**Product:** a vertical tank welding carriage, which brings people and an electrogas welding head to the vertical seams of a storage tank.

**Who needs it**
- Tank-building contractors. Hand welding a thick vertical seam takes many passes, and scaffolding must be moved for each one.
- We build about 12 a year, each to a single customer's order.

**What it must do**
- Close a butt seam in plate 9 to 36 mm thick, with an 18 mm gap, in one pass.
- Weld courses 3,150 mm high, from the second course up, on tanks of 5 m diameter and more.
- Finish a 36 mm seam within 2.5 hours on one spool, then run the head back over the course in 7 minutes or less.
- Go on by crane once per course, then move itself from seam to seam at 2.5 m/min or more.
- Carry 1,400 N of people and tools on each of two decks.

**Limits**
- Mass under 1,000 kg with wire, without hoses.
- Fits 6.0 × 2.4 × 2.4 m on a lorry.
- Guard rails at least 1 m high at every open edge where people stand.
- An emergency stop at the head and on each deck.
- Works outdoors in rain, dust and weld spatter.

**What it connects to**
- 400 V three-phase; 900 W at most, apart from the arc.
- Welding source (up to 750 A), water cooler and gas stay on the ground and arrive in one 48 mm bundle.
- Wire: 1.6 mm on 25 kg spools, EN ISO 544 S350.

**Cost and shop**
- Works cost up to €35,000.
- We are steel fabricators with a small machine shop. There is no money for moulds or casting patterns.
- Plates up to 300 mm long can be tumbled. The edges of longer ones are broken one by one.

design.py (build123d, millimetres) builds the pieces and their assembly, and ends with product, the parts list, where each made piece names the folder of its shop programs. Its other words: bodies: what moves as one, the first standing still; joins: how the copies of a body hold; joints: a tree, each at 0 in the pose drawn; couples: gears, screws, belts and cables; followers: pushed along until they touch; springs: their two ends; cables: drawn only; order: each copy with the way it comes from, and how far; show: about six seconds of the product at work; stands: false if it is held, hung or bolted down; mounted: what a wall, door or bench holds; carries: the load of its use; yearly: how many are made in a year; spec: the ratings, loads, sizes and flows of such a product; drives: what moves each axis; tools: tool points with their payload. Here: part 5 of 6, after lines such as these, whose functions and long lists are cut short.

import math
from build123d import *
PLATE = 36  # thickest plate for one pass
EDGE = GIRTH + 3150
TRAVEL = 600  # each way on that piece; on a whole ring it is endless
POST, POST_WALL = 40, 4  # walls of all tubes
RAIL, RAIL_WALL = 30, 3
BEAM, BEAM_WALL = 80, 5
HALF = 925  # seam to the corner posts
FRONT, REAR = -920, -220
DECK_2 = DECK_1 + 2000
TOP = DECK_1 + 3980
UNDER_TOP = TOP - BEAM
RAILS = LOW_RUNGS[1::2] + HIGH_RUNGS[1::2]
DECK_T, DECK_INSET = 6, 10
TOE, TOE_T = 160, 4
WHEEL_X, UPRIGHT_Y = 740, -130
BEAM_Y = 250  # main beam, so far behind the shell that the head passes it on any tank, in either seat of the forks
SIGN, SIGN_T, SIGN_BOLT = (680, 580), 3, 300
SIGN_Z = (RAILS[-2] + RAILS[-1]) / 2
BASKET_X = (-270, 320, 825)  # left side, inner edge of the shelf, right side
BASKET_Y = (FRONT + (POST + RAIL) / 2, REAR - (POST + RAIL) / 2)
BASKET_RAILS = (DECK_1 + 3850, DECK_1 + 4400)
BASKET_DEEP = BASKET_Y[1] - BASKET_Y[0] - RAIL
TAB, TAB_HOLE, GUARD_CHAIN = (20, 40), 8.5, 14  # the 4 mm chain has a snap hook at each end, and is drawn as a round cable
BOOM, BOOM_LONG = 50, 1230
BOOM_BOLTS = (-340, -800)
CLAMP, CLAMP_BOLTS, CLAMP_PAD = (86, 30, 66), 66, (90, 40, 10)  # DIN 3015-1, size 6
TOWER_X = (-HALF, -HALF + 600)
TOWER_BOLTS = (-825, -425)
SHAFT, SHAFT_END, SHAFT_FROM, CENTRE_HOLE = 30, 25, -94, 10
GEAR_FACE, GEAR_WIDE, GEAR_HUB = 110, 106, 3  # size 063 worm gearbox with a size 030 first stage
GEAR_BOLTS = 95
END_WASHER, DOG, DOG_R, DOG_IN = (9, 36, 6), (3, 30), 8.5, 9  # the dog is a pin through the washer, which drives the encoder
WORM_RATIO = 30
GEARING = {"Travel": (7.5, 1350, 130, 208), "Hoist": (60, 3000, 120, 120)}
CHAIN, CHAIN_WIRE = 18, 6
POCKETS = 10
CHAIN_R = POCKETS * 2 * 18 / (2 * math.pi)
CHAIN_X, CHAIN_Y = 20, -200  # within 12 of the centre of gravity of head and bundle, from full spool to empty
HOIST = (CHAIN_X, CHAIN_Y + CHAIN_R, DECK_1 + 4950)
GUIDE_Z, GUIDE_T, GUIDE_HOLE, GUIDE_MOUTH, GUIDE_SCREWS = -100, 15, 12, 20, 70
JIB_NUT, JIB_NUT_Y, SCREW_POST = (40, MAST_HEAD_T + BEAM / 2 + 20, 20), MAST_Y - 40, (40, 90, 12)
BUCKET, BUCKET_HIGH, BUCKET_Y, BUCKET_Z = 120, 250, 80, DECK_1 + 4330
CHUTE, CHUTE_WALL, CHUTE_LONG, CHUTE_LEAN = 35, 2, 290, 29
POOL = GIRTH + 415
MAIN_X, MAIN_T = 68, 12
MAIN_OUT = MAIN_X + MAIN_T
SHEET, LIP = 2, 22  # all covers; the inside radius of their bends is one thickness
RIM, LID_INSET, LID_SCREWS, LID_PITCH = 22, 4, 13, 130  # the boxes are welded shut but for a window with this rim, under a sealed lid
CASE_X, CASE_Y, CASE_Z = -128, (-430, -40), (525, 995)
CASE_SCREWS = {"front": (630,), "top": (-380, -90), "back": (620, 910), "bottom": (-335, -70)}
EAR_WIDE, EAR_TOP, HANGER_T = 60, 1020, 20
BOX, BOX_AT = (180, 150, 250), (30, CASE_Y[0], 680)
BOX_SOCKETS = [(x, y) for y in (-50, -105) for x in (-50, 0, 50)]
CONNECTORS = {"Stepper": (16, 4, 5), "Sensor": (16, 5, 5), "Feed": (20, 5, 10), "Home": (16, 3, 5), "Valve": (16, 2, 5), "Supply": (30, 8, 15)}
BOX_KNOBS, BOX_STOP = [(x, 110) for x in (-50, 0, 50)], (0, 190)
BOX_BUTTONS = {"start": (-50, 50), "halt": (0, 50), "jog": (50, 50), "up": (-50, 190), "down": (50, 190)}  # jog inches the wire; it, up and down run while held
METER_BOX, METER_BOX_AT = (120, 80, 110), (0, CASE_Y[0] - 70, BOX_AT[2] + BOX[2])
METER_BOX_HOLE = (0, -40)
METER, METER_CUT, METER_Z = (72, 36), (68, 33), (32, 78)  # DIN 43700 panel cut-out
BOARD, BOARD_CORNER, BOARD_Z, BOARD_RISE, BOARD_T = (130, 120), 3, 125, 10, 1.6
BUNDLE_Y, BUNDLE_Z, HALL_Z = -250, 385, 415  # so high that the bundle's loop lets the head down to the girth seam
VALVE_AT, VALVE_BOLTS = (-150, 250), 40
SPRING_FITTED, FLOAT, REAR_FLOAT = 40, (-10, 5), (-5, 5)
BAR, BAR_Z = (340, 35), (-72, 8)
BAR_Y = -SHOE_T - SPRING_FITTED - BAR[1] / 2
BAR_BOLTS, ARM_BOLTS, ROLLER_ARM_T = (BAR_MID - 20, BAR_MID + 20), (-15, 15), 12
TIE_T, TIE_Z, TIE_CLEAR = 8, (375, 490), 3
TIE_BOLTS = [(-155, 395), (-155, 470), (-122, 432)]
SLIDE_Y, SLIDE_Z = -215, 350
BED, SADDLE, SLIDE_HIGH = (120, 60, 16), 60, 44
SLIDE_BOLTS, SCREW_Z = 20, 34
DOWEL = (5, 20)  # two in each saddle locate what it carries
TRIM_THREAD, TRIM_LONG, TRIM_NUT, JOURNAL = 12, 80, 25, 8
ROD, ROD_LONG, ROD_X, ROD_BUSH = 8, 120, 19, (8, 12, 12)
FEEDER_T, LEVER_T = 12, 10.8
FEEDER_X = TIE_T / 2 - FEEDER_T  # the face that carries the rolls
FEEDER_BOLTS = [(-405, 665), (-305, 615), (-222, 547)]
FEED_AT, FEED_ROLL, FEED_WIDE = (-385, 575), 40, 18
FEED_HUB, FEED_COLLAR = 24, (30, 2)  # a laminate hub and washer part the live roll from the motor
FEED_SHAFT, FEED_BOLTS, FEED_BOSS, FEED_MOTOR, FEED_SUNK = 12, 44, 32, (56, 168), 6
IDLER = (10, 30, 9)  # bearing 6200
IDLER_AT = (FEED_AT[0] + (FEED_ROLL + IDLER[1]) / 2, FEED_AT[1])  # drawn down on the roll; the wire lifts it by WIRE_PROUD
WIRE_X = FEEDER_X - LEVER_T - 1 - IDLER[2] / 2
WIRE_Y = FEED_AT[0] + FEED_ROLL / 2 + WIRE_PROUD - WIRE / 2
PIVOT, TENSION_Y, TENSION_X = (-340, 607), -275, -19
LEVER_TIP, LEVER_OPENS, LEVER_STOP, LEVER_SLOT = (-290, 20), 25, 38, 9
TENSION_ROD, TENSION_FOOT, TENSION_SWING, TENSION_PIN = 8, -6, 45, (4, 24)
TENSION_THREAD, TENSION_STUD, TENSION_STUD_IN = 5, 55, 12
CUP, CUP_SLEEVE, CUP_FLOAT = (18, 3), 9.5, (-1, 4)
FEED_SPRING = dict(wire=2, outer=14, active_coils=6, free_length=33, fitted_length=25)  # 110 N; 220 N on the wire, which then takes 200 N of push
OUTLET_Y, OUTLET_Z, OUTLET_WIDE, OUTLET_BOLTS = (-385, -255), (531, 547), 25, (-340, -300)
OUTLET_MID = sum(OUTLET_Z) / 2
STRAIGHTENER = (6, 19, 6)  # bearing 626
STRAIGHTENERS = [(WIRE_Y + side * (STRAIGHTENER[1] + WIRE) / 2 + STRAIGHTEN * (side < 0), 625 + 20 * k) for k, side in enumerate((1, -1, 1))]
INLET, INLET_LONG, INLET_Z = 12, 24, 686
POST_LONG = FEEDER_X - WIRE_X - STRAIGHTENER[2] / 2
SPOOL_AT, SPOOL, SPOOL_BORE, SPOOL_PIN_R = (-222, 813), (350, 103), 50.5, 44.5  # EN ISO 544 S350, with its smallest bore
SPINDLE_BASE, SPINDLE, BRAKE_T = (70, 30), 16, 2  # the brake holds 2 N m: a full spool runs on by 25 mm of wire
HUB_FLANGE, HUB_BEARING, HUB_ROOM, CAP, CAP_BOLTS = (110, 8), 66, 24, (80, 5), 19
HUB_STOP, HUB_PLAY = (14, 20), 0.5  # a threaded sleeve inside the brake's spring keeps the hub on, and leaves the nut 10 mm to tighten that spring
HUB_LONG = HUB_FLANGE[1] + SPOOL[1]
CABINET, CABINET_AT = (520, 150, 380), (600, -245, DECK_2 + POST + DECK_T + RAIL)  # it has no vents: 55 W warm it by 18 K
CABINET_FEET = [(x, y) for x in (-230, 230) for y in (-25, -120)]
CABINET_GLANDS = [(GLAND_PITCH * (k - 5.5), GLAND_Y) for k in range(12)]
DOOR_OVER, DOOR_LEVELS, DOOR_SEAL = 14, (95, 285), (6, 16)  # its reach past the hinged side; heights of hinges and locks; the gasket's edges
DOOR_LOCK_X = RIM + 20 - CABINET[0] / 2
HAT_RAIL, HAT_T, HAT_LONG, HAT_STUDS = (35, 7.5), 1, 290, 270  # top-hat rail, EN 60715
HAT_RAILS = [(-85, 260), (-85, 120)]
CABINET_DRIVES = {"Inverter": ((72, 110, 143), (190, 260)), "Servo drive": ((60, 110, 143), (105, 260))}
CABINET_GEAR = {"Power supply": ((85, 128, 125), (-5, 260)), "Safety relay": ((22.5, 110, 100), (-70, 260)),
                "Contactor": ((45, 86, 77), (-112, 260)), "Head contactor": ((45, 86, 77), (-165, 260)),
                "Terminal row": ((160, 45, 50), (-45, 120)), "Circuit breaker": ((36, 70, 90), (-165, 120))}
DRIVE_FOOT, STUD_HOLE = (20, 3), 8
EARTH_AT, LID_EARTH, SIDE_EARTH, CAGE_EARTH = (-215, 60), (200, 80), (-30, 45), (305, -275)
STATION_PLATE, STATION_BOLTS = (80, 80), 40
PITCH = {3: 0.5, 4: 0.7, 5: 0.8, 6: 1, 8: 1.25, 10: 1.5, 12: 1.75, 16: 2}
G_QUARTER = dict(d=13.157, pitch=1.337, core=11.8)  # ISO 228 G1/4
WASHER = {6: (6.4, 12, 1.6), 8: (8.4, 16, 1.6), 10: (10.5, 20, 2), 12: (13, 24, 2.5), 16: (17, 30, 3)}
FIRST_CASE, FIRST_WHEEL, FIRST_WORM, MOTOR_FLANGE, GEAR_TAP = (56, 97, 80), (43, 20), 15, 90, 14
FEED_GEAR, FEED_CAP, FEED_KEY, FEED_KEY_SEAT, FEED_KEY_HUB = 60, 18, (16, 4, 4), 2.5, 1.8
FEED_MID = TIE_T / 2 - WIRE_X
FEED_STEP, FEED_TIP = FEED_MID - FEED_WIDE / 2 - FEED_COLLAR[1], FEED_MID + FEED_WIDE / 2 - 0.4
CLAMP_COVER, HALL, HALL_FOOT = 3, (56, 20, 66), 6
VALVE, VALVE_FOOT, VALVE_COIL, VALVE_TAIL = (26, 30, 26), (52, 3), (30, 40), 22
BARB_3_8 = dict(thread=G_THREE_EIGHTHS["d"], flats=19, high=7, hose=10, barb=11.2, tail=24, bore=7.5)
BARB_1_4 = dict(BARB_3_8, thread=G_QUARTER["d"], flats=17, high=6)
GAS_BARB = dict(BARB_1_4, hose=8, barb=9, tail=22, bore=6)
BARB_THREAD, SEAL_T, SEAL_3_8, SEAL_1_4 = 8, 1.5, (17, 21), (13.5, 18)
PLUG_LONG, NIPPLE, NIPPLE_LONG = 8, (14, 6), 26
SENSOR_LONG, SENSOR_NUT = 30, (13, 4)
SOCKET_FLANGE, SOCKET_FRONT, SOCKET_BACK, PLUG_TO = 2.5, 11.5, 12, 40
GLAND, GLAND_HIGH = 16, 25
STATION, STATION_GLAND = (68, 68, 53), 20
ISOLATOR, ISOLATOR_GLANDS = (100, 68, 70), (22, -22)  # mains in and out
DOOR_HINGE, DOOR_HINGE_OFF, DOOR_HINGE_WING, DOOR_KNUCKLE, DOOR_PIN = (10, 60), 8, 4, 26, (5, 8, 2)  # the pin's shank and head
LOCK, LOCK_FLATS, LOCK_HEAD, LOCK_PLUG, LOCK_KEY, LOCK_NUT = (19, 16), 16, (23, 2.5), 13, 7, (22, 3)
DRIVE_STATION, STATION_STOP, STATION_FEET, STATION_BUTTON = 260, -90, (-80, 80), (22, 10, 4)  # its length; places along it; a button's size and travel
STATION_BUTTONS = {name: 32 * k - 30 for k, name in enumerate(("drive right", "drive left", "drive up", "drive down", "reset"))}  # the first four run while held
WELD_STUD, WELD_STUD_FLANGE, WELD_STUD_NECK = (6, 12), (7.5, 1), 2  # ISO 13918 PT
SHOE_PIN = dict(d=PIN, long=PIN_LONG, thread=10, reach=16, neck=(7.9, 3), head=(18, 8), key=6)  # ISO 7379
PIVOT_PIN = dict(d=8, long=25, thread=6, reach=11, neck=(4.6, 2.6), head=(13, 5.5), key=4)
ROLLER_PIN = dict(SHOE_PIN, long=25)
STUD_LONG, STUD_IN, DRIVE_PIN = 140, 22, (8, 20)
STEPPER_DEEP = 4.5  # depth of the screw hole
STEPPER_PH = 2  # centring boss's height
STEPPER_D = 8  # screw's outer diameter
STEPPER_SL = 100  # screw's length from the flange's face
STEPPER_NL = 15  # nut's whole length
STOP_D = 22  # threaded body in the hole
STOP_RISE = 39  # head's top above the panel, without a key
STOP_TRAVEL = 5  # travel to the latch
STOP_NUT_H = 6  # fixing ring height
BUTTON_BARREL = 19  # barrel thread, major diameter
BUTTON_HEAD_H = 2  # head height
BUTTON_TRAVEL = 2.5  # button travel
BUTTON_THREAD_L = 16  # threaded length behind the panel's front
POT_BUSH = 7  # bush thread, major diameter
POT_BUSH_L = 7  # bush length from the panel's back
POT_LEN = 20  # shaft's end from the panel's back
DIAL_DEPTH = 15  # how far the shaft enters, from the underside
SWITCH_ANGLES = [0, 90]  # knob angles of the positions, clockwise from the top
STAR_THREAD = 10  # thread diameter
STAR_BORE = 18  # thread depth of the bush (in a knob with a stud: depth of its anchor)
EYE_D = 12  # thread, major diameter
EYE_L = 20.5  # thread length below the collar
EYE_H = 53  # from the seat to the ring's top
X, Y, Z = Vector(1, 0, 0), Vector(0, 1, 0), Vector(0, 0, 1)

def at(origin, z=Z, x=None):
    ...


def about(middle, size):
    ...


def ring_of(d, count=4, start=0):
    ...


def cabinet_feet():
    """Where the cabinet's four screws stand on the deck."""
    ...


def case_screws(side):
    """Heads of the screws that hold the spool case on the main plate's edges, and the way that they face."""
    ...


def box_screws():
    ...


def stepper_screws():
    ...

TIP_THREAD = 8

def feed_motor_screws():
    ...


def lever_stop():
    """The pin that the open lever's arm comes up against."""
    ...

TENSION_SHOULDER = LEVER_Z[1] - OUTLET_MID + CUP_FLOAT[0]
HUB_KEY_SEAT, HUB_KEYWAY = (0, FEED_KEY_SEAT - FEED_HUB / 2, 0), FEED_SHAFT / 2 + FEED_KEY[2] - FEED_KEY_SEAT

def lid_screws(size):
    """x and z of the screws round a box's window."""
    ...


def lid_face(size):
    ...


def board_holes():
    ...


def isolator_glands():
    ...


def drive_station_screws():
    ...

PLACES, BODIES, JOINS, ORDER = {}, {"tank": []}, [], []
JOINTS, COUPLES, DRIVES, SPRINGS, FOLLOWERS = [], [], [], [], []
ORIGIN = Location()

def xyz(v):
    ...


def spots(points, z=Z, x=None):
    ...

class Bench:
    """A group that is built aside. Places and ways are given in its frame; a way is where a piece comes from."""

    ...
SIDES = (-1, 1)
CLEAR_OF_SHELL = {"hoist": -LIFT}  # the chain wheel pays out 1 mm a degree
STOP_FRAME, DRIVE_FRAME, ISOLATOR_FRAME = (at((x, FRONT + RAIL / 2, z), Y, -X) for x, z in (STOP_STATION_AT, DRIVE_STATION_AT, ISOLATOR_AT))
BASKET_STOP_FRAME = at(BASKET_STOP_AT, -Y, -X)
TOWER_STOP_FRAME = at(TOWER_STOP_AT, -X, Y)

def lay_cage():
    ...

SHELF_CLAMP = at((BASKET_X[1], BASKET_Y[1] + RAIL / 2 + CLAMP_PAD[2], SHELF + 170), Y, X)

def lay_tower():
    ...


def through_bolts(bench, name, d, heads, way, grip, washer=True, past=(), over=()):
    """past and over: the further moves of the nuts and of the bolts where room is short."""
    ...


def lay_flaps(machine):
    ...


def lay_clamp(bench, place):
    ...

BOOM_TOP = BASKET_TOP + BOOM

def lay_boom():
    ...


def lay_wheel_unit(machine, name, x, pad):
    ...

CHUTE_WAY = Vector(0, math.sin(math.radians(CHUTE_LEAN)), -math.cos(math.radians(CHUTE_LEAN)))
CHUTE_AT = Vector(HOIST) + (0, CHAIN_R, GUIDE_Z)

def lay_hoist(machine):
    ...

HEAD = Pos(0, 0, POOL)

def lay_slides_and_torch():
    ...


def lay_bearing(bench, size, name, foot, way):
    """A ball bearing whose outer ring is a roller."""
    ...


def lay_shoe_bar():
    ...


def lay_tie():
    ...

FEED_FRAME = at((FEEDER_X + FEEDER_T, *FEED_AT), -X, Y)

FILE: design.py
def lay_tension_rod(feeder, bar, lever):
    rod = Bench("tension rod", "tension rod", HEAD * Pos(TENSION_X, TENSION_Y, OUTLET_MID))
    rod.put("Tension rod")
    rod.put("Tension stud", [Pos(0, 0, TENSION_SHOULDER - TENSION_STUD_IN + TENSION_STUD)])
    foot = TENSION_SHOULDER - CUP_FLOAT[0]
    cup, = rod.put("Spring cup", [Pos(0, 0, foot)], body="spring cup")
    rod.spring("Feed spring", (0, 0, foot + CUP[1]), Z, ("spring cup", rod.body), FEED_SPRING["fitted_length"])
    seat = Z * (foot + CUP[1] + FEED_SPRING["fitted_length"])
    rod.fasten("Roll washer", [seat], Z)
    rod.fasten("Knurled nut M5", [seat + Z], Z)
    rod.joint("spring cup", "slide", (0, 0, foot), Z, range=list(CUP_FLOAT))
    feeder.take(rod, Z, 200)
    feeder.put("Tension pin", [at((FEEDER_X - OUTLET_WIDE, TENSION_Y, OUTLET_MID), X)], -X, press=bar)
    feeder.joint(rod.body, "hinge", (TENSION_X, TENSION_Y, OUTLET_MID), -X, range=[0, TENSION_SWING], holds_by=[cup] + lever)
    FOLLOWERS.append({"joint": "spring cup", "between": [cup] + lever, "toward": -1})


def lay_feeder():
    feeder, face, back = Bench("feeder", "head", HEAD), Pos(FEEDER_X, 0, 0), FEEDER_X + FEEDER_T
    base = feeder.put("Feeder plate", [face])
    feeder.put("Dowel", [at((back, *lever_stop()), -X)], -X, press=base)
    _, motor, shaft = feeder.unit({"Feed gearbox": None, "Feed motor": None, "Feed shaft": "wire feed"}, FEED_FRAME, X)
    feeder.fasten("Screw M5x16", [(FEEDER_X + FEED_SUNK, y, z) for y, z in feed_motor_screws()], -X)
    roll = Bench("feed roll", "wire feed", HEAD * FEED_FRAME * Pos(0, 0, FEED_MID))
    roll.put("Feed hub")
    roll.put("Feed key", [at(HUB_KEY_SEAT, -Y, Z)], -Y)
    roll.put("Feed roll", [Rot(0, 0, 180)])
    feeder.put("Feed key", [FEED_FRAME * at((0, FEED_SHAFT / 2 - FEED_KEY_SEAT, FEED_MID), Y, Z)], -Z, body=roll.body)
    feeder.take(roll, -X)
    outside = Vector(WIRE_X - FEED_WIDE / 2, *FEED_AT)
    for name, rise in (("Hub washer", 0), ("Roll washer", FEED_COLLAR[1]), ("Screw M5x12", FEED_COLLAR[1] + 1)):
        feeder.fasten(name, [outside - X * rise], -X, body=roll.body)
    feeder.joint("wire feed", "hinge", (back + 10, *FEED_AT), -X)
    DRIVES.append({"joint": "wire feed", "by": [motor, shaft], "rated": 5, "peak": 10, "speed": 720})
    bar = feeder.put("Outlet bar", [face], -X)
    feeder.fasten("Screw M5x20", [(back, y, OUTLET_MID) for y in OUTLET_BOLTS], X)

    lever = Bench("lever", "feed lever", HEAD)
    arm = lever.put("Feed lever", [face])
    seat = Vector(FEEDER_X - LEVER_T, *IDLER_AT)
    lever.fasten("Shim 10", [seat], -X)
    lay_bearing(lever, 6200, "pressure roll", seat - X, -X)
    lever.fasten("Screw M10x20", [seat - X * (1 + IDLER[2])], -X)
    feeder.take(lever, -X)
    friction = feeder.fasten("Wave washer M8", [(FEEDER_X - LEVER_T, *PIVOT)], -X)  # it keeps the lever open
    shoulder = Vector(back + WASHER[8][2], *PIVOT)
    feeder.fasten("Lever pin", [shoulder], -X)
    feeder.fasten("Washer M8", [(back, *PIVOT)], X)
    feeder.fasten("Lock nut M6", [shoulder], X, 6)
    feeder.joint("feed lever", "hinge", (FEEDER_X - LEVER_T / 2, *PIVOT), X, range=[0, LEVER_OPENS], holds_by=friction + arm, after={"tension rod": TENSION_SWING})
    lay_tension_rod(feeder, bar, arm)
    for k, (y, z) in enumerate(STRAIGHTENERS):
        feeder.fasten("Straightener post", [(FEEDER_X, y, z)], -X)
        lay_bearing(feeder, 626, f"straightener {k + 1}", (FEEDER_X - POST_LONG, y, z), -X)
    feeder.fasten("Screw M6x45", [(FEEDER_X - POST_LONG - STRAIGHTENER[2], y, z) for y, z in STRAIGHTENERS], -X)
    feeder.fasten("Lock nut M6", [(back, y, z) for y, z in STRAIGHTENERS], X, 6)
    feeder.put("Inlet guide", [Pos(FEEDER_X, WIRE_Y, INLET_Z)], -X)
    feeder.fasten("Screw M5x20", [(back, WIRE_Y, INLET_Z)], X)
    return feeder


def lay_spool(head):
    """Spindle, braked hub and spool; z runs from the main plate to the door."""
    bench = Bench("spindle", "head", HEAD * at((MAIN_X, *SPOOL_AT), -X, Y))
    bench.steps, foot = head.steps, SPINDLE_BASE[1] + BRAKE_T
    bench.put("Spool spindle", travel=300)
    bench.fasten("Bolt M12x30", [(0, 0, -MAIN_T)], -Z)
    washer = bench.put("Brake washer", [Pos(0, 0, SPINDLE_BASE[1])], travel=300)
    hub = Bench("hub", "spool", bench.frame * Pos(0, 0, foot))
    label = hub.put("Spool hub")
    hub.put("Drive pin", [Pos(SPOOL_PIN_R, 0, 0)], press=label)
    bench.take(hub, Z, 300)
    bench.put("Spool stud", [Pos(0, 0, foot + HUB_BEARING - 1 - STUD_IN + STUD_LONG)])
    seat = foot + HUB_BEARING + WASHER[10][2]
    bench.fasten("Washer M10", [(0, 0, foot + HUB_BEARING)], Z, body="spool")
    bench.put("Hub stop", [Pos(0, 0, seat + HUB_PLAY)])
    bench.spring("Heavy spring", (0, 0, seat), Z, ("spool", "head"))
    bench.fasten("Lock nut M10", [(0, 0, seat + SPRING_FITTED)], Z, 10)
    bench.unit({"Spool": "spool", "Wire pack": "spool"}, Pos(0, 0, foot + HUB_FLANGE[1]), Z, 250)
    bench.put("Spool cap", [Pos(0, 0, foot + HUB_LONG)], body="spool")
    bench.fasten("Screw M5x16", [(0, y, foot + HUB_LONG + CAP[1]) for y in (-CAP_BOLTS, CAP_BOLTS)], Z, body="spool")
    bench.put("Thin nut M10", [Pos(0, 0, MAIN_X - CASE_X - 5)])
    bench.joint("spool", "hinge", (0, 0, foot + HUB_BEARING / 2), Z, holds_by=washer + label)


def lay_stop(bench, name, place):
    out = Vector(Plane(place).z_dir)
    bench.joint(name, "slide", place.position + out * STOP_RISE, -out, range=[0, STOP_TRAVEL], holds_by=bench.unit({"Stop body": None, "Stop head": name}, place, out))
    bench.put("Stop nut", [place], -out)
    bench.put("Stop contacts", [place], -out)


BOX_FRAME = HEAD * Pos(BOX_AT)


def lay_control_box(head):
    box, offset = Bench("control box", "head", BOX_FRAME), Vector(METER_BOX_AT) - Vector(BOX_AT)
    chassis_label = box.put("Control chassis")
    box.put("Standoff", spots([(x, 0, z) for x, z in board_holes()], -Y), Y, press=chassis_label)
    sides = Bench("control shell", "head", BOX_FRAME)
    shell_label = sides.put("Control shell")
    sides.put("Clinch nut M5", spots([(x, SHEET - BOX[1], z) for x, z in lid_screws(BOX)], Y), Y, 60, press=shell_label)
    box.take(sides, -Y, 220)
    JOINS.append(shell_label + chassis_label + ["weld"])
    meter_box = box.put("Meter chassis", [Pos(offset)], weld=chassis_label)
    meter_lid = box.put("Meter lid", [Pos(offset)], -Y, weld=meter_box)
    box.put("Grommet", [Pos(offset + Vector(METER_BOX_HOLE))], -Z, 60, snap=chassis_label)
    for (x, y), (name, (d, _, _)) in zip(BOX_SOCKETS, CONNECTORS.items()):
        place = at((x, y, SHEET), -Z, X)
        box.put(f"{name} socket", [place], Z, 60)
        box.put(f"Socket nut {d}", [place * Pos(0, 0, SHEET)], -Z)
        box.put(f"{name} plug", [place], -Z)
    box.put("Control board", [at((0, -BOARD_RISE, BOARD_Z), -Y, X)], -Y, 200)
    box.fasten("Screw M3x6", [(x, -BOARD_RISE - BOARD_T, z) for x, z in board_holes()], -Y)
    box.put("Meter", spots([offset + (0, -METER_BOX[1], z) for z in METER_Z], -Y, X), -Y, snap=meter_lid)
    head.take(box, -Y)
    head.fasten("Screw M5x12", [p - Y * SHEET for p in box_screws()], -Y)

    front, face = Bench("control lid", "head", BOX_FRAME), lid_face(BOX)
    lid_label = front.put("Control lid")
    lay_stop(front, "head stop", at((BOX_STOP[0], face, BOX_STOP[1]), -Y, X))
    for name, (x, z) in BOX_BUTTONS.items():
        place = at((x, face, z), -Y, X)
        front.unit({"Button body": None, "Button": name + " button"}, place, -Y)
        front.joint(name + " button", "slide", (x, face - BUTTON_HEAD_H, z), Y, range=[0, BUTTON_TRAVEL], holds_by="hand")
        front.put("Button nut", [place], Y)
    for (x, z), name in zip(BOX_KNOBS, ("voltage knob", "current knob", "swing knob")):
        place = at((x, face + SHEET, z), -Y, X)
        parts = front.unit({"Potentiometer": None, "Potentiometer shaft": name}, place, Y)
        front.put("Potentiometer nut", [place], -Y)
        front.put("Dial knob", [place * Pos(0, 0, POT_LEN + 2 - DIAL_DEPTH)], -Y, body=name, press=parts[1:])
        front.joint(name, "hinge", place.position, Y, range=[0, 300], holds_by=parts)
    front.put("Control gasket", way=Y, glue=lid_label)
    head.take(front, -Y, 220)
    head.fasten("Button screw M5x10", [Vector(BOX_AT) + (x, face, z) for x, z in lid_screws(BOX)], -Y)


def lay_head():
    head = Bench("head", "head", HEAD)
    plate_label = head.put("Main plate")
    head.put("Head hanger", [Pos(CHAIN_X, CHAIN_Y, EAR_TOP - HANGER_T)], -X, weld=plate_label)
    head.put("Eye bolt", [at((CHAIN_X, CHAIN_Y, EAR_TOP), Z, Y)])
    head.take(lay_slides_and_torch(), -X)
    head.fasten("Screw M6x30", [(MAIN_OUT, y, SLIDE_Z - BED[2] / 2) for y in about(SLIDE_Y, 2 * SLIDE_BOLTS)], X)
    head.take(lay_shoe_bar(), -Z)
    head.fasten("Screw M8x50", [(MAIN_X + MAIN_T / 2, BAR_Y + BAR[1] / 2, z) for z in BAR_BOLTS], Y)
    for group, bolts, face, way in ((lay_tie(), TIE_BOLTS, -TIE_T / 2, Y), (lay_feeder(), FEEDER_BOLTS, FEEDER_X, -X)):
        head.put("Head spacer", spots([(TIE_T / 2, y, z) for y, z in bolts], X), -X, 250)
        head.fasten("Screw M10x25", [(MAIN_OUT, y, z) for y, z in bolts], X, 10)
        head.take(group, way, 400)
        head.fasten("Screw M10x25", [(face, y, z) for y, z in bolts], -X, 10)
    lay_spool(head)

    front = Bench("case front", "head", HEAD)
    front.put("Clinch nut M5", spots([p + Y * SHEET for p in box_screws()[:2]], Y), Y, 60, press=front.put("Case front"))
    head.put("Case rear", way=-X, travel=300)
    head.take(front, -X, 300)
    for side in CASE_SCREWS:
        head.fasten("Button screw M5x10", *case_screws(side))
    head.fasten("Conduit nipple", [(WIRE_X, WIRE_Y, OUTLET_Z[0])], -Z)
    lay_control_box(head)
    head.put("Case door", [Pos(CASE_X - SHEET, sum(CASE_Y) / 2, sum(CASE_Z) / 2)], -X)
    head.unit({"Star knob": None, "Star knob bush": None}, at((CASE_X - SHEET, *SPOOL_AT), -X), -X)

    lay_clamp(head, at((MAIN_OUT, BUNDLE_Y, BUNDLE_Z), X, Y))
    head.put("Current sensor", [at((MAIN_OUT, BUNDLE_Y, HALL_Z), X, Y)], X)
    head.fasten("Screw M6x16", [(MAIN_OUT + HALL_FOOT, y, HALL_Z) for y in about(BUNDLE_Y, CLAMP_BOLTS)], X)
    head.put("Gas valve", [at((MAIN_OUT, *VALVE_AT), X, Y)], X)
    head.fasten("Screw M5x12", [(MAIN_OUT + VALVE_FOOT[1], y, VALVE_AT[1]) for y in about(VALVE_AT[0], VALVE_BOLTS)], X)
    return head


CABINET_FRAME = Pos(CABINET_AT)
DOOR_AXIS = Vector(CABINET[0] / 2 + DOOR_HINGE_OFF, lid_face(CABINET) + SHEET + DOOR_HINGE_OFF, 0)


def earth_stud(bench, seat, way, sheet):
    bench.put("Weld stud", [at(seat, way)], way, weld=sheet)
    bench.fasten("Lock nut M6", [Vector(seat) + way * WELD_STUD_FLANGE[1]], way, 6)


def lay_door(cabinet):
    door, face = Bench("cabinet door", "cabinet door", CABINET_FRAME), lid_face(CABINET)
    sheet = door.put("Cabinet lid")
    door.put("Hinge knuckle", [at(DOOR_AXIS + Z * z, Z, Y) for z in DOOR_LEVELS], Y, weld=sheet)
    earth_stud(door, (LID_EARTH[0], face + SHEET, LID_EARTH[1]), Y, sheet)
    door.put("Cabinet gasket", way=Y, glue=sheet)
    locks = dict(zip(("lower lock", "upper lock"), DOOR_LEVELS))
    for name, z in locks.items():
        place = at((DOOR_LOCK_X, face, z), -Y, -X)
        door.joint(name, "hinge", place.position, -Y, range=[0, 90], holds_by=door.unit({"Door lock": None, "Door lock plug": name}, place, -Y))
        door.put("Door lock nut", [place * Pos(0, 0, -SHEET - LOCK_NUT[1])], Y)
        door.put("Door lock tongue", [place], Y, body=name)
    cabinet.take(door)
    cabinet.via(X * RIM, -Y * 220)
    cabinet.put("Hinge pin", [Pos(DOOR_AXIS + Z * (z + DOOR_HINGE[1] / 2)) for z in DOOR_LEVELS])
    cabinet.via(Z * (DOOR_HINGE[1] + 1), X * 50)
    # It opens until its edge meets the front post.
    long, proud, room = CABINET[0] + DOOR_HINGE_OFF, DOOR_HINGE_OFF + SHEET, HALF - POST / 2 - CABINET_AT[0] - DOOR_AXIS.X
    opens = 90 + math.degrees(math.asin(room / math.hypot(long, proud)) - math.atan(proud / long))
    cabinet.joint(door.body, "hinge", DOOR_AXIS + Z * DOOR_LEVELS[0], Z, range=[0, math.floor(100 * opens) / 100], holds_by="hand", after=dict.fromkeys(locks, 90))


def lay_cabinet():
    cabinet, side = Bench("cabinet", "cage", CABINET_FRAME), -CABINET[0] / 2
    on_back = lambda x, z, rise=0: at((x, -SHEET - rise, z), -Y, X)
    feet = [(x, z) for (_, _, high), (x, middle) in CABINET_DRIVES.values() for z in about(middle, high + DRIVE_FOOT[0])]
    rail_ends = [(x, z) for middle, z in HAT_RAILS for x in about(middle, HAT_STUDS)]
    back = cabinet.put("Cabinet chassis")
    cabinet.put("Clinch nut M6", spots([(*p, SHEET) for p in CABINET_FEET]), Z, 60, press=back)
    cabinet.put("Weld stud", [on_back(*p) for p in feet + rail_ends], -Y, weld=back)
    earth_stud(cabinet, on_back(*EARTH_AT).position, -Y, back)
    sides = cabinet.put("Cabinet shell", way=-Y, travel=220, weld=back)
    earth_stud(cabinet, (side, *SIDE_EARTH), -X, sides)
    cabinet.put("Hinge fork", [Pos(DOOR_AXIS + Z * z) for z in DOOR_LEVELS], X, weld=sides)
    cabinet.fasten("Gland", [(*p, 0) for p in CABINET_GLANDS], -Z)
    cabinet.fasten("Gland nut", [(*p, SHEET) for p in CABINET_GLANDS], Z)
    rails = cabinet.put("Top-hat rail", [on_back(*p) for p in HAT_RAILS], -Y, 200)
    cabinet.fasten("Lock nut M6", [on_back(*p, HAT_T).position for p in rail_ends], -Y, 6)
    for name, (_, p) in CABINET_DRIVES.items():
        cabinet.put(name, [on_back(*p)], -Y, 200)
    cabinet.fasten("Lock nut M6", [on_back(*p, DRIVE_FOOT[1]).position for p in feet], -Y, 6)
    for name, (_, p) in CABINET_GEAR.items():
        cabinet.put(name, [on_back(*p, HAT_RAIL[1])], -Y, 200, snap=[label for label, (_, z) in zip(rails, HAT_RAILS) if z == p[1]])
    lay_door(cabinet)
    return cabinet


def fit_station(machine, frame, parts, screws, glands, past):
    """A bought station goes on its plates; past is the way round the rail."""
    out = Plane(frame).z_dir
    machine.step(parts, out, 60)
    machine.via(out * 60, past, -Y * 1000)
    machine.fasten("Button screw M5x10", [(frame * Pos(*p, -TOE_T)).position for p in screws], -out)
    machine.put("Gland", glands)
    machine.via(Plane(glands[0]).z_dir * 30, out * 300)


def lay_station(machine, frame, box, stop, buttons, screws, gland, past):
    """stop: its head's piece, joint and place."""
    (head, name, x), out = stop, Plane(frame).z_dir
    on_front = lambda x: frame * Pos(x, 0, STATION[2])
    parts = [machine.copy(box, frame), machine.copy(head, on_front(x), name)]
    machine.joint(name, "slide", on_front(x).position + out * STOP_RISE, -out, range=[0, STOP_TRAVEL], holds_by=list(parts))
    for name, x in buttons.items():
        parts.append(machine.copy("Drive button", on_front(x), name))
        machine.joint(name, "slide", on_front(x).position + out * STATION_BUTTON[1], -out, range=[0, STATION_BUTTON[2]], holds_by="hand")
    fit_station(machine, frame, parts, screws, [gland], past)


STOP_GLAND, BASKET_GLAND, TOWER_GLAND = (frame * at((0, STATION[1] / 2, STATION_GLAND), Y) for frame in (STOP_FRAME, BASKET_STOP_FRAME, TOWER_STOP_FRAME))
DRIVE_GLAND, MAINS_GLANDS = DRIVE_FRAME * at((DRIVE_STATION / 2, 0, STATION_GLAND), X), [ISOLATOR_FRAME * at(p, -Y) for p in isolator_glands()]


def lay_stations(machine):
    pair, dial = [(x, 0) for x in about(0, STATION_BOLTS)], ISOLATOR_FRAME * Pos(0, 0, ISOLATOR[2])
    lay_station(machine, STOP_FRAME, "Stop station", ("Station head", "bottom stop", 0), {}, pair, STOP_GLAND, Z * 200)
    lay_station(machine, BASKET_STOP_FRAME, "Stop station", ("Station head", "basket stop", 0), {}, pair, BASKET_GLAND, Z * 100)
    lay_station(machine, TOWER_STOP_FRAME, "Stop station", ("Station head", "tower stop", 0), {}, pair, TOWER_GLAND, Z * 200)
    lay_station(machine, DRIVE_FRAME, "Drive station", ("Drive stop", "middle stop", STATION_STOP), STATION_BUTTONS, drive_station_screws(), DRIVE_GLAND, -Z * 300)
    parts = [machine.copy("Isolator", ISOLATOR_FRAME), machine.copy("Switch knob", dial, "main switch")]
    machine.joint("main switch", "hinge", dial.position, -Y, range=SWITCH_ANGLES, holds_by=list(parts))
    fit_station(machine, ISOLATOR_FRAME, parts, pair, MAINS_GLANDS, -Z * 300)

def lay_machine():
    machine = lay_cage()
    for name, x, pad in (("left", -WHEEL_X, "Swivel pad-1"), ("right", WHEEL_X, "Swivel pad-2")):
        lay_wheel_unit(machine, name, x, pad)
    machine.take(lay_tower(), Z, 1100)
    through_bolts(machine, "Bolt M10x140", 10, [(x, BEAM_Y, TOP + POST) for x in TOWER_X], Z, POST + BEAM, past=[Y * 300], over=[Z * 250, -X * 1000])  # over the toe boards
    through_bolts(machine, "Bolt M10x100", 10, [(x, FRONT, TOP + POST) for x in TOWER_BOLTS], Z, 2 * POST)
    machine.take(lay_boom(), Z, 800)
    through_bolts(machine, "Bolt M10x100", 10, [(BASKET_X[2], y, BOOM_TOP) for y in BOOM_BOLTS], Z, BOOM + RAIL)
    lay_clamp(machine, SHELF_CLAMP)
    lay_hoist(machine)
    lay_flaps(machine)
    machine.take(lay_cabinet())
    machine.via(Z * 600, -Y * 900)
    machine.fasten("Screw M6x45", [(*p, DECK_2 + POST) for p in cabinet_feet()], -Z)
    through_bolts(machine, "Screw M6x20", 6, [(*CAGE_EARTH, DECK_2 + POST)], -Z, DECK_T, False)  # the cage's earth stud
    lay_stations(machine)
    machine.put("Sign", [at((0, FRONT - RAIL / 2, SIGN_Z), -Y, X)], -Y)
    for side in SIDES:
        heads = [(side * SIGN_BOLT, FRONT - RAIL / 2 - SIGN_T, z) for z in RAILS[-2:]]
        through_bolts(machine, "Button screw M8x45", 8, heads, -Y, RAIL + SIGN_T, False, [side * X * 150, Z * 60, -Y * 300])
    machine.take(lay_head(), Y, 1500)

    site = Bench("site", "tank")
    site.put("Tank shell")
    site.take(machine, Z, EDGE)
    ORDER.extend(site.steps)
    JOINTS.insert(0, {"name": "travel", "type": "slide", "on": "tank", "moves": "cage", "at": [0, PLATE / 2, EDGE], "axis": [1, 0, 0],
                      "range": [-TRAVEL, TRAVEL], "lifts_off": True, "after": CLEAR_OF_SHELL})


lay_machine()


# ======== Pieces

GREY, DARK, YELLOW = "#9a9ea6 paint", "#22282a paint", "#f2cf0a paint"
STEEL, SHEET_STEEL, ALUMINIUM = "mild steel S235", "steel DC01", "aluminium 6061-T6"
MADE = [
    (STEEL, GREY, """Front post, Rear post, Long beam, Short beam, Notch beam, Upright stay, Top front beam, Top side beam, Top rear beam, Main beam,
     Outrigger, Mast, Mast head, Screw post, Beam cap, Long rail, Sign rail, Rung, Bottom deck, Middle deck, Long toe board, Station plate, Side toe board, Lug,
     Basket post, Shelf hanger, Basket long rail, Basket side rail, Boom rail, Shelf rear bar, Short rail, Shelf, Edge toe board, Rail tab, Flap ledge,
     Clamp pad, Swivel pad, Rail sleeve, Post sleeve, Beam sleeve, Roller foot, Tower sill, Tower cross bar, Tower front bar, Tower post, Tower rail, Grating,
     Tower side board, Tower end board, Gate stop"""),
    (ALUMINIUM, "#7f838a paint", "Hatch flap, Basket flap, Flap rib"),
    (STEEL, DARK, """Boom, Boom sleeve, Swivel plate, Kingpin, Front cheek, Catch cheek, Wheel guard, Torque arm, Hoist cheek, Jib, Jib nut, Hoist hood, Chain guide,
     Chain stripper, Chain chute, Chain bucket, Bucket floor, Main plate, Head hanger, Roller arm"""),
    (SHEET_STEEL, YELLOW, "Sign, Case front, Case rear, Case door, Control chassis, Control shell, Control lid, Meter chassis, Meter lid"),
    (SHEET_STEEL, GREY, "Cabinet chassis, Cabinet shell, Cabinet lid"),
    ("foam", "black rubber", "Cabinet gasket, Control gasket"),
    ("alloy steel 42CrMo4", "blackened steel", "Travel wheel, Drive shaft"),
    ("steel C45", "blackened steel", "Guide roller, Guide sleeve"),
    ("free-cutting steel 11SMnPb30", "zinc steel", "Shaft sleeve, Drive spacer, Roller sleeve, Head spacer, Straightener post, Spool spindle"),
    (STEEL, "zinc steel", "End washer, Hub stop"),
    ("tool steel O1", "blackened steel", "Feed roll"),
    ("stainless steel 304", "stainless steel", "Tie plate, Water pipe, Oscillator cover, Shoe spring, Heavy spring, Feed spring"),
    ("stainless steel 303", "stainless steel", "Trim screw, Tension rod"),
    (ALUMINIUM, "black anodised", """Shoe bar, Rear block, Roller holder, Slide bed, End plate, Trim knob, Oscillator body, Motor plate, Carriage,
     Switch cover, Feed lever, Outlet bar, Spool cap"""),
    ("brass C360", "brass", "Saddle, Inlet guide, Spring cup"),
    ("copper", "copper", "Front shoe, Rear shoe, Torch block, Wire guide, Guide blade"),
    ("phenolic laminate", "brown plastic", "Insulator, Feeder plate, Feed hub"),
    ("acetal (POM)", "black plastic", "Lower roller, Spool hub, Hub washer"),
    ("cork", "cork", "Brake washer"),
    ("FR4", "green", "Control board"),
]
STANDARD = {"Screw": "ISO4762", "Bolt": "ISO4017", "Button screw": "ISO7380", "Sunk screw": "ISO10642", "Set screw": "ISO4026", "Nut": "ISO4032", "Thin nut": "ISO4035",
            "Lock nut": "ISO7040", "Knurled nut": "DIN466", "Washer": "ISO7089", "Wave washer": "DIN137", "Clinch nut": "CLINCH", "Inner ring": "BEARING", "Outer ring": "BEARING"}


def thread(male, d, start, end, pitch=None):
    point = lambda p: xyz(p if isinstance(p, (tuple, Vector)) else (0, 0, p))
    return {"male": male, "d": d, "pitch": pitch or PITCH[d], "from": point(start), "to": point(end)}


def tappings(d, places, z0, z1):
    return [thread(False, d, (*p, z0), (*p, z1)) for p in places]


def sold(name, **parts):
    """The parts of a bought unit: material, finish, grams and threads of each."""
    return {part.replace("_", " "): {"bought": name, "material": material, "finish": finish, "grams": grams, **({"threads": threads} if threads else {})}
            for part, (material, finish, grams, *threads) in parts.items()}


def gear_motor(kind, motor):
    faces = tappings(8, ring_of(GEAR_BOLTS), 0, GEAR_TAP) + tappings(8, ring_of(GEAR_BOLTS), GEAR_WIDE, GEAR_WIDE - GEAR_TAP)
    parts = {"gearbox": ("aluminium", DARK, 4600, *faces), "worm wheel": ("bronze", "bronze", 2100), "worm shaft": ("steel", "bright steel", 900),
             "motor": ("aluminium", DARK, 3100), "brake": ("steel", DARK, 1500), "rotor": ("steel", "bright steel", 1700)}
    first, rpm, _, _ = GEARING[kind]
    name = f"double worm gearbox 030/063, {WORM_RATIO * first:g}:1, with {motor}, {rpm} rpm"
    return sold(name, **{f"{kind} {part}": data for part, data in parts.items()})


def barb(size, sizes, grams, seal, kind="Hose"):
    pitch = G_QUARTER["pitch"]
    return (sold(f"hose barb fitting {size}, hose {sizes['hose']} mm, straight, brass", **{f"{kind} barb {size}": ("brass", "brass", grams, thread(True, sizes["thread"], -pitch, -BARB_THREAD, pitch))})
            | sold(f"flat sealing ring DIN 7603 {seal[0]:g} x {seal[1]} x {SEAL_T}, copper", **{f"Sealing ring {size}": ("copper", "copper", 1.5)}))


def pin(name, sizes, grams):
    return sold(f"shoulder screw {sizes['d']} x {sizes['long']}, M{sizes['thread']}, ISO 7379, 12.9",
                **{name: ("alloy steel 12.9", "blackened steel", grams, thread(True, sizes["thread"], -sizes["neck"][1], -sizes["reach"]))})


def in_cabinet(name, sold_as, grams):
    return sold(sold_as, **{name: ("PC-ABS V0", "grey plastic", grams)})


def connector(name, d, pins, amps):
    kind, scale = f"{d} mm, {pins} pins, keyed, IP67, 125 V, {amps} A", (d / 16) ** 2
    return (sold("circular panel socket " + kind, **{f"{name} socket": (*NICKEL, round(12 * scale), thread(True, d, 0, SOCKET_FRONT, 1))})
            | sold("circular cable plug " + kind, **{f"{name} plug": (*NICKEL, round(24 * scale), thread(False, d, SHEET + 2.5, SOCKET_FRONT, 1))})
            | sold(f"panel nut M{d} x 1", **{f"Socket nut {d}": (*NICKEL, round(1.4 * scale, 1), thread(False, d, 0, 2, 1))}))


BLACK, BRIGHT, NICKEL, BRONZE = ("PA6", "black plastic"), ("steel", "bright steel"), ("nickel brass", "nickel"), ("sintered bronze SINT-A50, oil-soaked", "bronze")
BOUGHT = {
    "Tank shell": {"bought": f"tank shell plates, {PLATE} mm", "prop": True, "material": STEEL, "finish": "#a5a79f paint"},
    **gear_motor("Travel", "brake motor 400 V 180 W"),
    **gear_motor("Hoist", "unventilated asynchronous servo motor, frame IEC 63, two poles, 400 V 200 W, with encoder and brake"),
    **sold("flanged bearing unit UCF206, shaft 30, bolts 83 apart", Bearing_housing=("cast iron", DARK, 790),
           Bearing_insert=("bearing steel 100Cr6 with rubber seals", "bright steel", 170), Bearing_collar=("bearing steel 100Cr6", "bright steel", 140)),
    **sold(f"pocket wheel for 6 x 18 load chain, {POCKETS} pockets, bore {SHAFT} with keyway", Chain_wheel=("case-hardened steel", "blackened steel", 4000)),
    **sold("geared cam limit switch with encoder, 24 V", Limit_encoder=("PA6-GF30", DARK, 450), Encoder_spindle=(*BRIGHT, 140)),
    **sold("shaft circlip DIN 471 30 x 1.5, groove 28.6 x 1.6", Circlip=("spring steel", "blackened spring steel", 3.2)),
    **sold("parallel key DIN6885 A 8 x 7 x 50, steel C45", Key=("steel C45", "bright steel", 21)),
    **sold("parallel key DIN6885 A 4 x 4 x 16, steel C45", Feed_key=("steel C45", "bright steel", 1.9)),
    **sold("large or penny washer ISO7093 M5, 15 x 1, zinc steel", Roll_washer=("steel", "zinc steel", 1.2)),
    **sold("shim ring 10 x 16 x 1, steel, DIN 988", Shim_10=(*BRIGHT, 1)), **sold("shim ring 12 x 18 x 1, steel, DIN 988", Shim_12=(*BRIGHT, 1.1)),
    **sold("sintered bronze bush 8 x 12 x 12", Rod_bush=(*BRONZE, 5)), **sold("sintered bronze bush 12 x 16 x 20", Roller_bush=(*BRONZE, 12)),
    **sold("tube end plug for tube 40 x 40 x 4", Post_plug=("polyethylene", "grey plastic", 10)),
    **sold("tube end plug for tube 30 x 30 x 3", Rail_plug=("polyethylene", "grey plastic", 6)),
    **sold("tube end plug for tube 50 x 50 x 3", Boom_plug=("polyethylene", "black plastic", 15)),
    **sold("pipe clamp half DIN 3015-1, size 6, for 48 mm", Clamp_half=("PP", "black plastic", 50)),
    **sold("cover plate DIN 3015-1, size 6", Clamp_cover=("steel", "zinc steel", 58)),
    **sold("eye bolt DIN580 M12, 340 kg, steel C15E, zinc-plated", Eye_bolt=("steel", "zinc steel", 180, thread(True, EYE_D, 0, -EYE_L))),
    **sold("star knob 50, M10 threaded bush, DIN 6336", Star_knob=(*BLACK, 34), Star_knob_bush=("steel", "zinc steel", 7.6, thread(False, STAR_THREAD, 0, STAR_BORE))),
    **sold("lead screw stepper motor 17 x 34, Tr8 x 2, 100 long", Stepper_caps=("die-cast aluminium", "aluminium", 54, *tappings(3, stepper_screws(), 0, -STEPPER_DEEP)),
           Stepper_stator=("laminated steel", "black paint", 160), Stepper_screw=("stainless steel 304", "stainless steel", 35, thread(True, STEPPER_D, 3, STEPPER_SL, 2))),
    **sold("flanged lead screw nut Tr8 x 2, brass", Lead_screw_nut=("brass", "brass", 14, thread(False, STEPPER_D, *about((STEPPER_SL + STEPPER_PH) / 2, STEPPER_NL), 2))),
    **sold("inductive sensor M8 x 1, 24 V PNP, 3 mm on all metals", Home_switch=(*NICKEL, 8, thread(True, 8, 0, SENSOR_LONG, 1))),
    **sold("inductive sensor M8 x 1, 24 V PNP, 3 mm on all metals, with 5 m of lead", Flap_switch=(*NICKEL, 8, thread(True, 8, 0, SENSOR_LONG, 1))),
    **sold("torque hinge 60 x 60, left, 5 N m, for M6", Fixed_leaf=("die-cast zinc", "grey paint", 115), Moving_leaf=("die-cast zinc", "grey paint", 80)),
    **sold("weld-on hinge 10 x 60, three knuckles, loose pin", Hinge_fork=(STEEL, GREY, 19), Hinge_knuckle=(STEEL, GREY, 14), Hinge_pin=("stainless steel 304", "stainless steel", 10)),
    **sold("quarter-turn lock 19 x 16 for a 7 mm square key, tongue 35, grip 6, IP65", Door_lock=("die-cast zinc", "chrome", 18, thread(True, LOCK[0], 0, -LOCK[1], 1)),
           Door_lock_plug=("die-cast zinc", "chrome", 13), Door_lock_nut=(*NICKEL, 3.4, thread(False, LOCK[0], 0, LOCK_NUT[1], 1)), Door_lock_tongue=("steel", "zinc steel", 14)),
    **sold("self-closing ladder gate, two bars, 560 wide, sprung hinges on a weld-on strip", Gate_strip=(STEEL, GREY, 1300), Ladder_gate=(STEEL, YELLOW, 2600)),
    **sold("weld-on hose tail for 10 mm tube and 10 mm hose, stainless", Hose_tail=("stainless steel 304", "stainless steel", 15)),
    **sold("self-adhesive silica tape 20 x 0.4, for 1000 degrees C, wound half-lapped", Torch_wrap=("silica fabric", "#d9d2bf fabric", 9)),
    **sold("planetary gear motor 24 V 90 W, 120 rpm, 5 N m, with encoder", Feed_gearbox=("steel", "blackened steel", 750, *tappings(5, ring_of(FEED_BOLTS, 4, 45), 0, -11)),
           Feed_motor=("steel", DARK, 950), Feed_shaft=(*BRIGHT, 120, thread(False, 5, FEED_TIP, FEED_TIP - 12))),
    **sold("spool S350 with 25 kg of 1.6 mm flux-cored wire", Spool=("PS", "black plastic", 1200), Wire_pack=("steel", "bright steel", 25000)),
    **barb("G3/8", BARB_3_8, 34, SEAL_3_8), **barb("G1/4", BARB_1_4, 26, SEAL_1_4), **barb("G1/4", GAS_BARB, 23, SEAL_1_4, "Gas"),
    **pin("Shoe pin", SHOE_PIN, 93), **pin("Lever pin", PIVOT_PIN, 17), **pin("Roller pin", ROLLER_PIN, 44),
    **sold("weld stud M6 x 12, ISO 13918 PT, steel 4.8, copper plated", Weld_stud=("steel", "copper", 2.6, thread(True, WELD_STUD[0], WELD_STUD_NECK, WELD_STUD[1]))),
    **sold("grooved pin ISO 8740 8 x 20, steel", Drive_pin=("steel", "zinc steel", 7.8)),
    **sold("taper screw plug DIN906 M10x1, brass, hexagon socket 5", Water_plug=("brass", "brass", 4.3, thread(True, 10, 0, -PLUG_LONG, 1))),
    **sold("wire conduit nipple M10 x 1", Conduit_nipple=("brass", "brass", 33, thread(True, 10, 0, -PLUG_LONG, 1))),
    **sold("contact tip M6 for 1.6 mm wire, CuCrZr", Contact_tip=("copper", "copper", 10, thread(True, 6, 0, -TIP_THREAD))),
    **sold("tubular cable lug 95 mm2, M12", Cable_lug=("copper", "tin", 70)),
    **sold("Hall current sensor 1000 A, 24 V, 50 mm window", Current_sensor=(*BLACK, 130)),
    **sold("solenoid gas valve 24 V 8 W, 8 mm hose tails", Gas_valve=("brass", "black plastic", 230)),
    **sold("emergency stop button 22 mm, 40 mm head, twist release, 2 NC, IP65", Stop_body=(*BLACK, 14, thread(True, STOP_D, -13, -0.5, 1.5)), Stop_head=("PA6", "red plastic", 14),
           Stop_nut=(*BLACK, 4, thread(False, STOP_D, -SHEET - STOP_NUT_H, -SHEET, 1.5)), Stop_contacts=("PA6", "grey plastic", 28)),
    **sold("emergency stop station 68 x 68, 40 mm head, 2 NC, IP65, with M5 inserts", Station_head=("PA6", "red plastic", 14),
           Stop_station=("ABS", "yellow plastic", 125, thread(False, GLAND, (0, STATION[1] / 2, STATION_GLAND), (0, STATION[1] / 2 - 9, STATION_GLAND), 1.5),
                         *tappings(5, [(x, 0) for x in about(0, STATION_BOLTS)], 0, 8))),
    **sold("control station 260 x 68, emergency stop 2 NC and five momentary buttons, 24 V, IP65, with M5 inserts",
           Drive_stop=("PA6", "red plastic", 14), Drive_button=(*BLACK, 2),
           Drive_station=("ABS", "grey plastic", 480, thread(False, GLAND, (DRIVE_STATION / 2, 0, STATION_GLAND), (DRIVE_STATION / 2 - 9, 0, STATION_GLAND), 1.5),
                          *tappings(5, drive_station_screws(), 0, 8))),
    **sold("panel push button 19 mm, momentary, flush, 5 A, IP65", Button_body=("stainless steel 304", "stainless steel", 21.6, thread(True, BUTTON_BARREL, 0, -BUTTON_THREAD_L, 1)),
           Button=("stainless steel 304", "stainless steel", 3.6), Button_nut=(*NICKEL, 4.2, thread(False, BUTTON_BARREL, -SHEET, -SHEET - 3, 1))),
    **sold("rotary potentiometer 16 mm, 10k linear, D shaft 20, M7, panel-sealed", Potentiometer=("steel", "zinc steel", 6.5, thread(True, POT_BUSH, 1, POT_BUSH_L, 0.75)),
           Potentiometer_shaft=("aluminium", "aluminium", 1.6), Potentiometer_nut=(*NICKEL, 0.8, thread(False, POT_BUSH, SHEET, SHEET + 2.5, 0.75))),
    **sold("control knob for shaft 6 mm D, 20 x 18, skirt 27, black", Dial_knob=("ABS", "black plastic", 3.9)),
    **sold("digital panel meter 72 x 36, 5 V 0.5 W, isolated input, snap-in, front IP65", Meter=("PC", "black plastic", 70)),
    **{piece: data for name, sizes in CONNECTORS.items() for piece, data in connector(name, *sizes).items()},
    **sold("enclosed main switch 400 V 16 A, 4-pole, lockable at 0, IP65, with M5 inserts", Switch_knob=(*BLACK, 8),
           Isolator=("ABS", "grey plastic", 240, *[thread(False, GLAND, p, p + Y * 9, 1.5) for p in isolator_glands()], *tappings(5, [(x, 0) for x in about(0, STATION_BOLTS)], 0, 8))),
    **sold(f"top-hat rail EN 60715 35 x 7.5, {HAT_LONG} long", **{"Top-hat rail": ("steel", "zinc steel", 80)}),
    **in_cabinet("Power supply", "rail power supply 24 V 480 W, 20 A", 1500),
    **in_cabinet("Inverter", "frequency inverter 400 V 750 W with brake output, safe torque off and RS-485", 900),
    **in_cabinet("Servo drive", "servo drive 400 V 400 W with brake output, safe torque off and RS-485", 900),
    **in_cabinet("Safety relay", "safety relay 24 V 2 W, two channels with cross-fault check and monitored reset", 200), **in_cabinet("Contactor", "contactor 400 V 9 A, coil 24 V 4 W", 370),
    **in_cabinet("Head contactor", "contactor for 24 V DC 20 A, with mirror contact, coil 24 V 4 W", 370),
    **in_cabinet("Circuit breaker", "electronic circuit breaker 24 V, four channels, 1 A, 1 A, 1 A and 10 A", 150),
    **in_cabinet("Terminal row", "terminal block 400 V with 6 A fuses, and earth terminals", 330),
    **sold("rubber grommet for a 16 mm hole in 4 mm", Grommet=("rubber EPDM", "black rubber", 1)),
    **sold("lock nut M16 x 1.5 for cable gland", Gland_nut=(*BLACK, 1.2, thread(False, GLAND, 0, 5, 1.5))),
    **{name: {"bought": kind} for name, kind in {"Gland": "GLAND M16", "Standoff": "STANDOFF M3x10", "Switch nut": "ISO4035 M8x1",
                                                  "Guide rod": f"ISO2338 {ROD}x{ROD_LONG}", "Spool stud": f"ROD M10x{STUD_LONG}",
                                                  "Tension stud": f"ROD M{TENSION_THREAD}x{TENSION_STUD}"}.items()},
    **{name: {"bought": f"ISO2338 {d}x{length}"} for name, (d, length) in {"Dowel": DOWEL, "Dog": DOG, "Tension pin": TENSION_PIN}.items()},
}
PLANNED = {"Trim screw": [thread(True, TRIM_THREAD, -TRIM_LONG, -3)], "Jib nut": [thread(False, 12, 0, JIB_NUT[2])],
           "Saddle": [thread(False, TRIM_THREAD, (SADDLE / 2, 0, SCREW_Z), (SADDLE / 2 - TRIM_NUT, 0, SCREW_Z))]}


def pieces():
    listed = dict(BOUGHT)
    for material, finish, names in MADE:
        for name in (" ".join(n.split()) for n in names.split(",")):
            listed[name] = {"folder": name.lower().replace(" ", "_"), "material": material, "finish": finish, **({"threads": PLANNED[name]} if name in PLANNED else {})}
    for name in PLACES.keys() - listed.keys():
        kind, size = name.rsplit(" ", 1)
        listed[name] = {"bought": f"{STANDARD[kind]} {size}"}
    return {name: listed[name] for name in PLACES}


# Each hose is pushed over its barb and held by an ear clamp, and the leads are tied to the tubes and the bundle; clamps and ties are left out

CABLES = []
RUBBER, EARTH = "black rubber", "green and yellow plastic"


def run(d, finish, *legs, bend=None):
    """A cable through corners, each rounded. A leg is a body, a frame, and corners in that frame."""
    corners = [(body, (frame * Pos(Vector(p))).position) for body, frame, *points in legs for p in points]
    ways = [(b - a).normalized() for (_, a), (_, b) in zip(corners, corners[1:])]
    through = [(*corners[0], ways[0])]
    for (body, corner), before, after in zip(corners[1:], ways, ways[1:]):
        reach = (bend or 3.3 * d) * math.tan(math.radians(before.get_angle(after)) / 2)
        through += [(body, corner - before * reach, before), (body, corner + after * reach, after)] if reach > 0.5 else [(body, corner, after)]
    through.append((*corners[-1], ways[-1]))
    CABLES.append({"d": d, "finish": finish, "through": [[body, xyz(p), xyz(way)] for body, p, way in through]})


def cage_leg(*points):
    return ("cage", ORIGIN, *points)


def jib_leg(*points):
    return ("jib", ORIGIN, *points)


def head_leg(*points, body="head"):
    return (body, HEAD, *points)


def lay_chain():
    mouth, eye = (CHAIN_X, CHAIN_Y, HOIST[2] + GUIDE_Z), (CHAIN_X, CHAIN_Y, POOL + EAR_TOP + EYE_H)
    run(CHAIN, "blackened steel", jib_leg(mouth), ("head", ORIGIN, eye))
    over = [(Vector(HOIST) + (0, -CHAIN_R * math.cos(a), CHAIN_R * math.sin(a)), (0, math.sin(a), math.cos(a))) for a in (math.radians(45 * k) for k in range(5))]
    start, end = ((CHUTE_AT + CHUTE_WAY * reach, CHUTE_WAY) for reach in (16, CHUTE_LONG))
    heap = [((CHAIN_X, BUCKET_Y + 10, BUCKET_Z + z), -Z) for z in (180, 0)]
    for d, through in ((CHAIN_WIRE, [(mouth, Z), *over, (CHUTE_AT + Z * GUIDE_T / 2, -Z), start]), (CHAIN, [start, end, *heap])):
        CABLES.append({"d": d, "finish": "blackened steel", "through": [["jib", xyz(p), xyz(way)] for p, way in through]})
    (front, rear), z = about(sum(BASKET_Y) / 2, BASKET_DEEP - 2 * TAB[1]), BASKET_RAILS[1]
    run(GUARD_CHAIN, "zinc steel", cage_leg(*[(BASKET_X[1], *p) for p in ((front, z), ((front + rear) / 2, z - 30), (rear, z))]), bend=1500)


BUNDLE_X, BUNDLE_END = MAIN_OUT + CLAMP[2] / 2, HALL_Z + 15
CORD, LEAD, LOOM, CORE_WIRE, HOSE, GAS_HOSE, ELECTRODE, CONDUIT, LINER = 10, 7, 3, 1.5, 15, 12, 18, 12, 4.5
LOOP_Y = -115  # the bundle's loop hangs between the decks and the shell; all else on the head keeps inside the decks' notch
RACEWAY = UNDER_TOP - 14  # the cables run under the top frame
LANE = 11  # between cables that lie side by side
FORK_LOOP = (110, 280)  # from a travel motor's terminal box to the legs of a hanging loop, which lets the fork swivel in either seat
